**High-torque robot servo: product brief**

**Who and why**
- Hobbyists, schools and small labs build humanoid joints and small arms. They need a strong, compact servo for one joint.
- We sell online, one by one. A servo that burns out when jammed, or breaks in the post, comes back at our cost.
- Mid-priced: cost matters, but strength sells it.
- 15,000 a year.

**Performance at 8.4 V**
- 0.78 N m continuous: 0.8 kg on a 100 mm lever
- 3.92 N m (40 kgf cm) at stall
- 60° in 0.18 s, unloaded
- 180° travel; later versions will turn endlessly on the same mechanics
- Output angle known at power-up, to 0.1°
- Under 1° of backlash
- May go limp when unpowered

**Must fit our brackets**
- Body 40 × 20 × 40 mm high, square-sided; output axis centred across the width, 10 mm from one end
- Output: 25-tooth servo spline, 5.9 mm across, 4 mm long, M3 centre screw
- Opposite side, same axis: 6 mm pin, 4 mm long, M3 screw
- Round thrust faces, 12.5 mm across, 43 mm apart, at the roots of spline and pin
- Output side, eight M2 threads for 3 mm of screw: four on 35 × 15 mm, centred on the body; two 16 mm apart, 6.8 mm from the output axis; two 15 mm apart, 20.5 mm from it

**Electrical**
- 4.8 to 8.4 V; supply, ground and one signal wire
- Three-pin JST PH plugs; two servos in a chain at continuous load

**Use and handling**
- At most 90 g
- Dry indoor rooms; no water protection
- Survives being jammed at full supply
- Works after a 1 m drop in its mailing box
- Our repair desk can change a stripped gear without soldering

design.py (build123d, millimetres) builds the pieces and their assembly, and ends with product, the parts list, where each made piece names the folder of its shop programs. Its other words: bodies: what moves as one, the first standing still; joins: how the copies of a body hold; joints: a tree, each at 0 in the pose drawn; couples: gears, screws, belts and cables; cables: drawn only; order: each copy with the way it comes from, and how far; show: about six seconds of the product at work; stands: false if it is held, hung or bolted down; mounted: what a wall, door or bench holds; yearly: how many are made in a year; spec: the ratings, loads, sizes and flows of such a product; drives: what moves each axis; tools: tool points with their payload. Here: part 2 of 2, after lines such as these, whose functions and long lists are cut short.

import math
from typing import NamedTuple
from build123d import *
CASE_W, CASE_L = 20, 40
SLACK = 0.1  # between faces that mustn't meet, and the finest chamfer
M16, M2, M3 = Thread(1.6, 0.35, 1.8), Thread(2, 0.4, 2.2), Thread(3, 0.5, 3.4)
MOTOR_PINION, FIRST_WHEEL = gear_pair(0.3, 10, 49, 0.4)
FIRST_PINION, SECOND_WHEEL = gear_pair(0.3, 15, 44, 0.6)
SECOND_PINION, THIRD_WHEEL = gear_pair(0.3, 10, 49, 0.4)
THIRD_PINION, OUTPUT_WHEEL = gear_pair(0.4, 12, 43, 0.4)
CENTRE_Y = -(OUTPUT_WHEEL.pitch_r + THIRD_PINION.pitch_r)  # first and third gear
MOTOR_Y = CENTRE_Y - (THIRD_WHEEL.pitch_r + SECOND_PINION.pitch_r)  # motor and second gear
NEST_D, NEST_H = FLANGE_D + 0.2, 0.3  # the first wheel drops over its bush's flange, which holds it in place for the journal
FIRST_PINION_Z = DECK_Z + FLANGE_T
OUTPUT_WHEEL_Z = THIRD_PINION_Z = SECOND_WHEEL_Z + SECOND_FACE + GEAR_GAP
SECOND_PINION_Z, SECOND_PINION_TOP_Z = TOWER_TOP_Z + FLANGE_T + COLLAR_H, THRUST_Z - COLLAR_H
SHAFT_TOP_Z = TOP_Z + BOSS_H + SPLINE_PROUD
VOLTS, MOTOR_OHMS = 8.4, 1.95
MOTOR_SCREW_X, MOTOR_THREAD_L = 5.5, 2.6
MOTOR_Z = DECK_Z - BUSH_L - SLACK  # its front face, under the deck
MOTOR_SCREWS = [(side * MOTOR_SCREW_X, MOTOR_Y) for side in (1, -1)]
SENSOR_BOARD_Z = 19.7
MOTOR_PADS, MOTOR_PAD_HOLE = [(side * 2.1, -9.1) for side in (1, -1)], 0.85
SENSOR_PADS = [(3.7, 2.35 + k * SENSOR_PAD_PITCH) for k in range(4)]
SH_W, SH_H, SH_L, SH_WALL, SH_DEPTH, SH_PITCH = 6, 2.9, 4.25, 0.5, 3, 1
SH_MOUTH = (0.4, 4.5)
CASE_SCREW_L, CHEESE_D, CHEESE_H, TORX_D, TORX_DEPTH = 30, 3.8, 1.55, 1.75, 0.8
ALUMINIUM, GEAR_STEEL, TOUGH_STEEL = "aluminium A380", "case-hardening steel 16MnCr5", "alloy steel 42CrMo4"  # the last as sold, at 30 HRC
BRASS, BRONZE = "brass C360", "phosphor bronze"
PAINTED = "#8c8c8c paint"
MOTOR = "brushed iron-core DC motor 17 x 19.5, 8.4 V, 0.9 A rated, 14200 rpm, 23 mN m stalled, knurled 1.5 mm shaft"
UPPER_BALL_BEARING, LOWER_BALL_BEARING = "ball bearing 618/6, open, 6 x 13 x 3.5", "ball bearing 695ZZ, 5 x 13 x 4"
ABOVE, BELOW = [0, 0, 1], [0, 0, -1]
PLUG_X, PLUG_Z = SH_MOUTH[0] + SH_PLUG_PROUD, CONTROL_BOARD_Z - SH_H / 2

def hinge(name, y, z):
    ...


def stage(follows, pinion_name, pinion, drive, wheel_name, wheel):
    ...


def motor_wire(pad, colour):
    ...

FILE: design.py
def sensor_wire(way, colour):
    y = SH_MOUTH[1] + (way - 1.5) * SH_PITCH
    return {"d": 0.6, "finish": f"{colour} plastic", "through": [
        ["case", [PLUG_X, y, PLUG_Z], [1, 0, 0]],
        ["case", [PLUG_X + 2.1, y, PLUG_Z + 2.1], ABOVE],
        ["case", [PLUG_X + 0.2, y, SENSOR_BOARD_Z - 3.2], ABOVE],  # a bow of slack, for drawing the plug
        ["case", [*SENSOR_PADS[way], SENSOR_BOARD_Z], ABOVE],
    ]}


product = {
    "name": "All-metal robot joint servo, 40 kgf cm",
    "yearly": 15000,
    "pieces": {
        "Top section": {"folder": "top_section", "material": ALUMINIUM, "finish": PAINTED},
        "Middle section": {"folder": "middle_section", "material": ALUMINIUM, "finish": PAINTED},
        "Bottom section": {"folder": "bottom_section", "material": ALUMINIUM, "finish": PAINTED},
        "Output shaft": {"folder": "output_shaft", "material": GEAR_STEEL, "finish": "nickel"},
        "Third pinion": {"folder": "third_pinion", "material": GEAR_STEEL, "finish": "steel"},
        "Third wheel": {"folder": "third_wheel", "material": GEAR_STEEL, "finish": "steel"},
        "Second pinion": {"folder": "second_pinion", "material": GEAR_STEEL, "finish": "steel"},
        "Second wheel": {"folder": "second_wheel", "material": GEAR_STEEL, "finish": "steel"},
        "First pinion": {"folder": "first_pinion", "material": GEAR_STEEL, "finish": "steel"},
        "First wheel": {"folder": "first_wheel", "material": TOUGH_STEEL, "finish": "steel"},
        "Motor pinion": {"folder": "motor_pinion", "material": TOUGH_STEEL, "finish": "steel"},
        "Bush": {"folder": "bush", "material": BRONZE, "finish": "bronze"},
        "Small bush": {"folder": "small_bush", "material": BRONZE, "finish": "bronze"},
        "Magnet holder": {"folder": "magnet_holder", "material": BRASS, "finish": "brass"},
        "Insulator": {"folder": "insulator", "material": "PET", "finish": "white plastic"},
        "Control board": {"folder": "control_board", "material": "FR4", "finish": "green plastic"},
        "Sensor board": {"folder": "sensor_board", "material": "FR4", "finish": "green plastic"},
        "Motor": {"bought": MOTOR, "material": "steel", "finish": "zinc steel", "grams": 18,
                  "threads": [{"male": False, "d": M16.d, "pitch": M16.pitch, "from": [x, 0, 0], "to": [x, 0, -MOTOR_THREAD_L]} for x, _ in MOTOR_SCREWS]},
        "Motor shaft": {"bought": MOTOR, "material": "steel", "finish": "steel", "grams": 0.33},
        "Upper inner ring": {"bought": UPPER_BALL_BEARING, "material": "bearing steel", "finish": "steel", "grams": 0.5},
        "Upper outer ring": {"bought": UPPER_BALL_BEARING, "material": "bearing steel", "finish": "steel", "grams": 1.4},
        "Lower inner ring": {"bought": LOWER_BALL_BEARING, "material": "bearing steel", "finish": "steel", "grams": 0.7},
        "Lower outer ring": {"bought": LOWER_BALL_BEARING, "material": "bearing steel", "finish": "steel", "grams": 1.6},
        "Magnet": {"bought": "neodymium disc magnet 4 x 2, N35SH, magnetised across its diameter", "material": "neodymium", "finish": "nickel", "grams": 0.19},
        "Bus socket": {"bought": "JST PH side-entry header S3B-PH-K, 3 pins", "material": "PA66", "finish": "#c4dce4 plastic", "grams": 0.2},
        "Sensor socket": {"bought": "JST SH side-entry header SM04B-SRSS-TB, 4 pins", "material": "PA66", "finish": "white plastic", "grams": 0.08},
        "Sensor plug": {"bought": "JST SH plug SHR-04V-S with crimped contacts", "material": "PBT", "finish": "white plastic", "grams": 0.05},
        "Case screw": {"bought": "hexalobular cheese head screw M2x30, head to ISO 14580, stainless A2", "material": "stainless steel", "finish": "grey steel", "grams": 0.7,
                       "threads": [{"male": True, "d": M2.d, "pitch": M2.pitch, "from": [0, 0, 0], "to": [0, 0, -CASE_SCREW_L]}]},
        "Small screw": {"bought": "ISO7045 M1.6x4"},
    },
    "bodies": {
        "case": ["Middle section-1"],
        "output": ["Output shaft-1", "Magnet holder-1", "Magnet-1", "Lower inner ring-1", "Upper inner ring-1"],
        "third gear": ["Third pinion-1", "Third wheel-1"],
        "second gear": ["Second pinion-1", "Second wheel-1"],
        "first gear": ["First pinion-1", "First wheel-1"],
        "rotor": ["Motor shaft-1", "Motor pinion-1"],
    },
    # All ten screws are set with medium thread locker, which is not listed
    "joins": [
        ["Bush-1", "Middle section-1", "press"], ["Small bush-1", "Middle section-1", "press"],
        ["Bush-2", "Top section-1", "press"], ["Small bush-2", "Top section-1", "press"],
        ["Lower outer ring-1", "Middle section-1", "press"], ["Upper outer ring-1", "Top section-1", "press"],
        ["Magnet holder-1", "Output shaft-1", "press"], ["Magnet-1", "Magnet holder-1", "glue"],
        ["Third wheel-1", "Third pinion-1", "press"], ["Second wheel-1", "Second pinion-1", "press"],
        ["First wheel-1", "First pinion-1", "press"], ["Motor pinion-1", "Motor shaft-1", "press"],
        ["Bus socket-1", "Control board-1", "solder"], ["Bus socket-2", "Control board-1", "solder"],
        ["Sensor socket-1", "Control board-1", "solder"],
        ["Sensor plug-1", "Sensor socket-1", "press"],  # its spring contacts grip it, and it pulls out by hand
        ["Insulator-1", "Bottom section-1", "glue"],
    ],
    "joints": [
        {**hinge("output", 0, OUTPUT_WHEEL_Z), "range": [-90, 90]},  # the controller's limits: there is no stop
        hinge("third gear", CENTRE_Y, THIRD_PINION_Z),
        hinge("second gear", MOTOR_Y, SECOND_PINION_Z),
        hinge("first gear", CENTRE_Y, FIRST_PINION_Z),
        hinge("rotor", MOTOR_Y, MOTOR_Z),
    ],
    "couples": [
        stage("third gear", "Third pinion-1", THIRD_PINION, "output", "Output shaft-1", OUTPUT_WHEEL),
        stage("second gear", "Second pinion-1", SECOND_PINION, "third gear", "Third wheel-1", THIRD_WHEEL),
        stage("first gear", "First pinion-1", FIRST_PINION, "second gear", "Second wheel-1", SECOND_WHEEL),
        stage("rotor", "Motor pinion-1", MOTOR_PINION, "first gear", "First wheel-1", FIRST_WHEEL),
    ],
    # Stalled at 4.16 A: 22.3 mN m x 252 x 0.75 = 4.2 N m with the grease's friction of 0.1, and 3.92 N m at 0.125. At 0.9 A: 0.83 N m.
    # Unloaded: 14,200 rpm / 252 = 56 rpm, or 60 deg in 0.18 s.
    "drives": [{"joint": "output", "by": ["Motor-1", "Motor shaft-1"], "rated": 0.78, "peak": 3.92, "speed": 333, "brake": False}],
    # The payload hangs 100 out on the user's bracket, which makes the rated torque; the tool point is the spline's end
    "tools": [{"on": "Output shaft-1", "at": [0, 0, SHAFT_TOP_Z], "payload_kg": 0.8}],
    # Rails: VIN, 4.8 to 8.4 V from either bus socket, 0.9 A rated, with a clamp diode and 69 uF; 3.3 V, 20 mA, from the MCP1703 on the control board.
    #        The sockets bear 2 A for good, so one lead feeds two servos at rated load; a longer chain takes its supply from a fused hub.
    # Motor: an H-bridge of four MOSFETs, each with its own gate signal, on the control board, by the red and black 24 AWG wires.
    #        A shunt amplifier and a comparator hold the current to 2 A, at starts and reversals too; the controller may raise that
    #        to 4.2 A for one second in ten, in which the sockets' contacts warm by 20 K. After two seconds in any ten above 0.9 A
    #        it lowers the limit to 0.9 A, until the motor has drawn less than 0.5 A for ten seconds.
    # Angle sensor: AS5600 on the sensor board, by the four-wire lead (3.3 V, ground, SDA, SCL) to the sensor socket.
    # Thermistor and supply divider: on the control board, read by the STM32C011. Commands: the sockets' third pin, serial or PWM.
    # There is no brake, fan or stop button: an emergency stop cuts VIN outside the servo.
    "cables": [
        *[motor_wire(pad, colour) for pad, colour in zip(MOTOR_PADS, ("red", "black"))],
        *[sensor_wire(way, colour) for way, colour in enumerate(("red", "black", "white", "yellow"))],
    ],
    # Teeth and journals get lithium grease with MoS2 as they go in. The motor wires are soldered to the control board on the bench, and to
    # the motor's tags, which stand free, before the tray goes on. The sensor plug comes in on the sensor board's lead
    "order": [
        {"put": ["Middle section-1"]},
        {"put": ["Bush-1", "Small bush-1"], "from": ABOVE, "travel": 10},
        {"put": ["Lower outer ring-1", "Lower inner ring-1"], "from": ABOVE, "travel": 10},
        {"group": "motor", "steps": [{"put": ["Motor-1", "Motor shaft-1"]}, {"put": ["Motor pinion-1"], "from": ABOVE, "travel": 6}]},
        {"put": ["@motor"], "from": BELOW, "travel": 24},
        {"put": ["Small screw-1", "Small screw-2"], "from": ABOVE, "travel": 10},
        {"group": "first gear", "steps": [{"put": ["First pinion-1"]}, {"put": ["First wheel-1"], "from": BELOW, "travel": 4}]},
        {"put": ["@first gear"], "path": [[0, 0, NEST_H + SLACK], [0, 2.4, 0], [0, 0, 8]]},
        {"group": "output", "steps": [
            {"put": ["Output shaft-1"]},
            {"put": ["Magnet holder-1"], "from": BELOW, "travel": 6},
            {"put": ["Magnet-1"], "from": BELOW, "travel": 4},
        ]},
        {"put": ["@output"], "from": ABOVE, "travel": 14},
        {"group": "second gear", "steps": [
            {"put": ["Second pinion-1"]},
            {"put": ["Second wheel-1"], "from": BELOW, "travel": 8},
        ]},
        {"put": ["@second gear"], "from": ABOVE, "travel": 20},
        {"group": "third gear", "steps": [
            {"put": ["Third pinion-1"]},
            {"put": ["Third wheel-1"], "from": ABOVE, "travel": 8},
        ]},
        {"put": ["@third gear"], "from": ABOVE, "travel": 24},
        {"group": "cover", "steps": [
            {"put": ["Top section-1"]},
            {"put": ["Bush-2", "Small bush-2"], "from": BELOW, "travel": 14},
            {"put": ["Upper outer ring-1", "Upper inner ring-1"], "from": BELOW, "travel": 16},
        ]},
        {"put": ["@cover"], "from": ABOVE, "travel": 22},
        {"put": ["Sensor board-1"], "from": BELOW, "travel": 18},
        {"put": ["Small screw-3", "Small screw-4"], "from": BELOW, "travel": 20},
        {"group": "control board", "steps": [
            {"put": ["Control board-1"]},
            {"put": ["Bus socket-1", "Bus socket-2", "Sensor socket-1"], "from": BELOW, "travel": 5},
        ]},
        {"put": ["@control board"], "from": BELOW, "travel": 12},
        {"put": ["Small screw-5", "Small screw-6"], "from": BELOW, "travel": 12},
        {"put": ["Sensor plug-1"], "path": [[3.2, 0, 0], [0, 0, -8]]},
        {"group": "tray", "steps": [{"put": ["Bottom section-1"]}, {"put": ["Insulator-1"], "from": ABOVE, "travel": 10}]},
        {"put": ["@tray"], "from": BELOW, "travel": 12},
        {"put": ["Case screw-1", "Case screw-2", "Case screw-3", "Case screw-4"], "from": BELOW, "travel": 40},
    ],
    "show": [
        {"move": {"output": 90}, "seconds": 1.2},
        {"move": {"output": -90}, "seconds": 2},
        {"move": {"output": -30}, "seconds": 0.8},
        {"move": {"output": 30}, "seconds": 0.8},
        {"move": {"output": 0}, "seconds": 1.2},
    ],
    "stands": False,
    "mounted": ["Top section-1"],
    "spec": {"size": [CASE_W, CASE_L, SHAFT_TOP_Z], "grams": 81, "volts": VOLTS, "loads": [{"joint": "output", "newton_metres": 3.92}]},
}
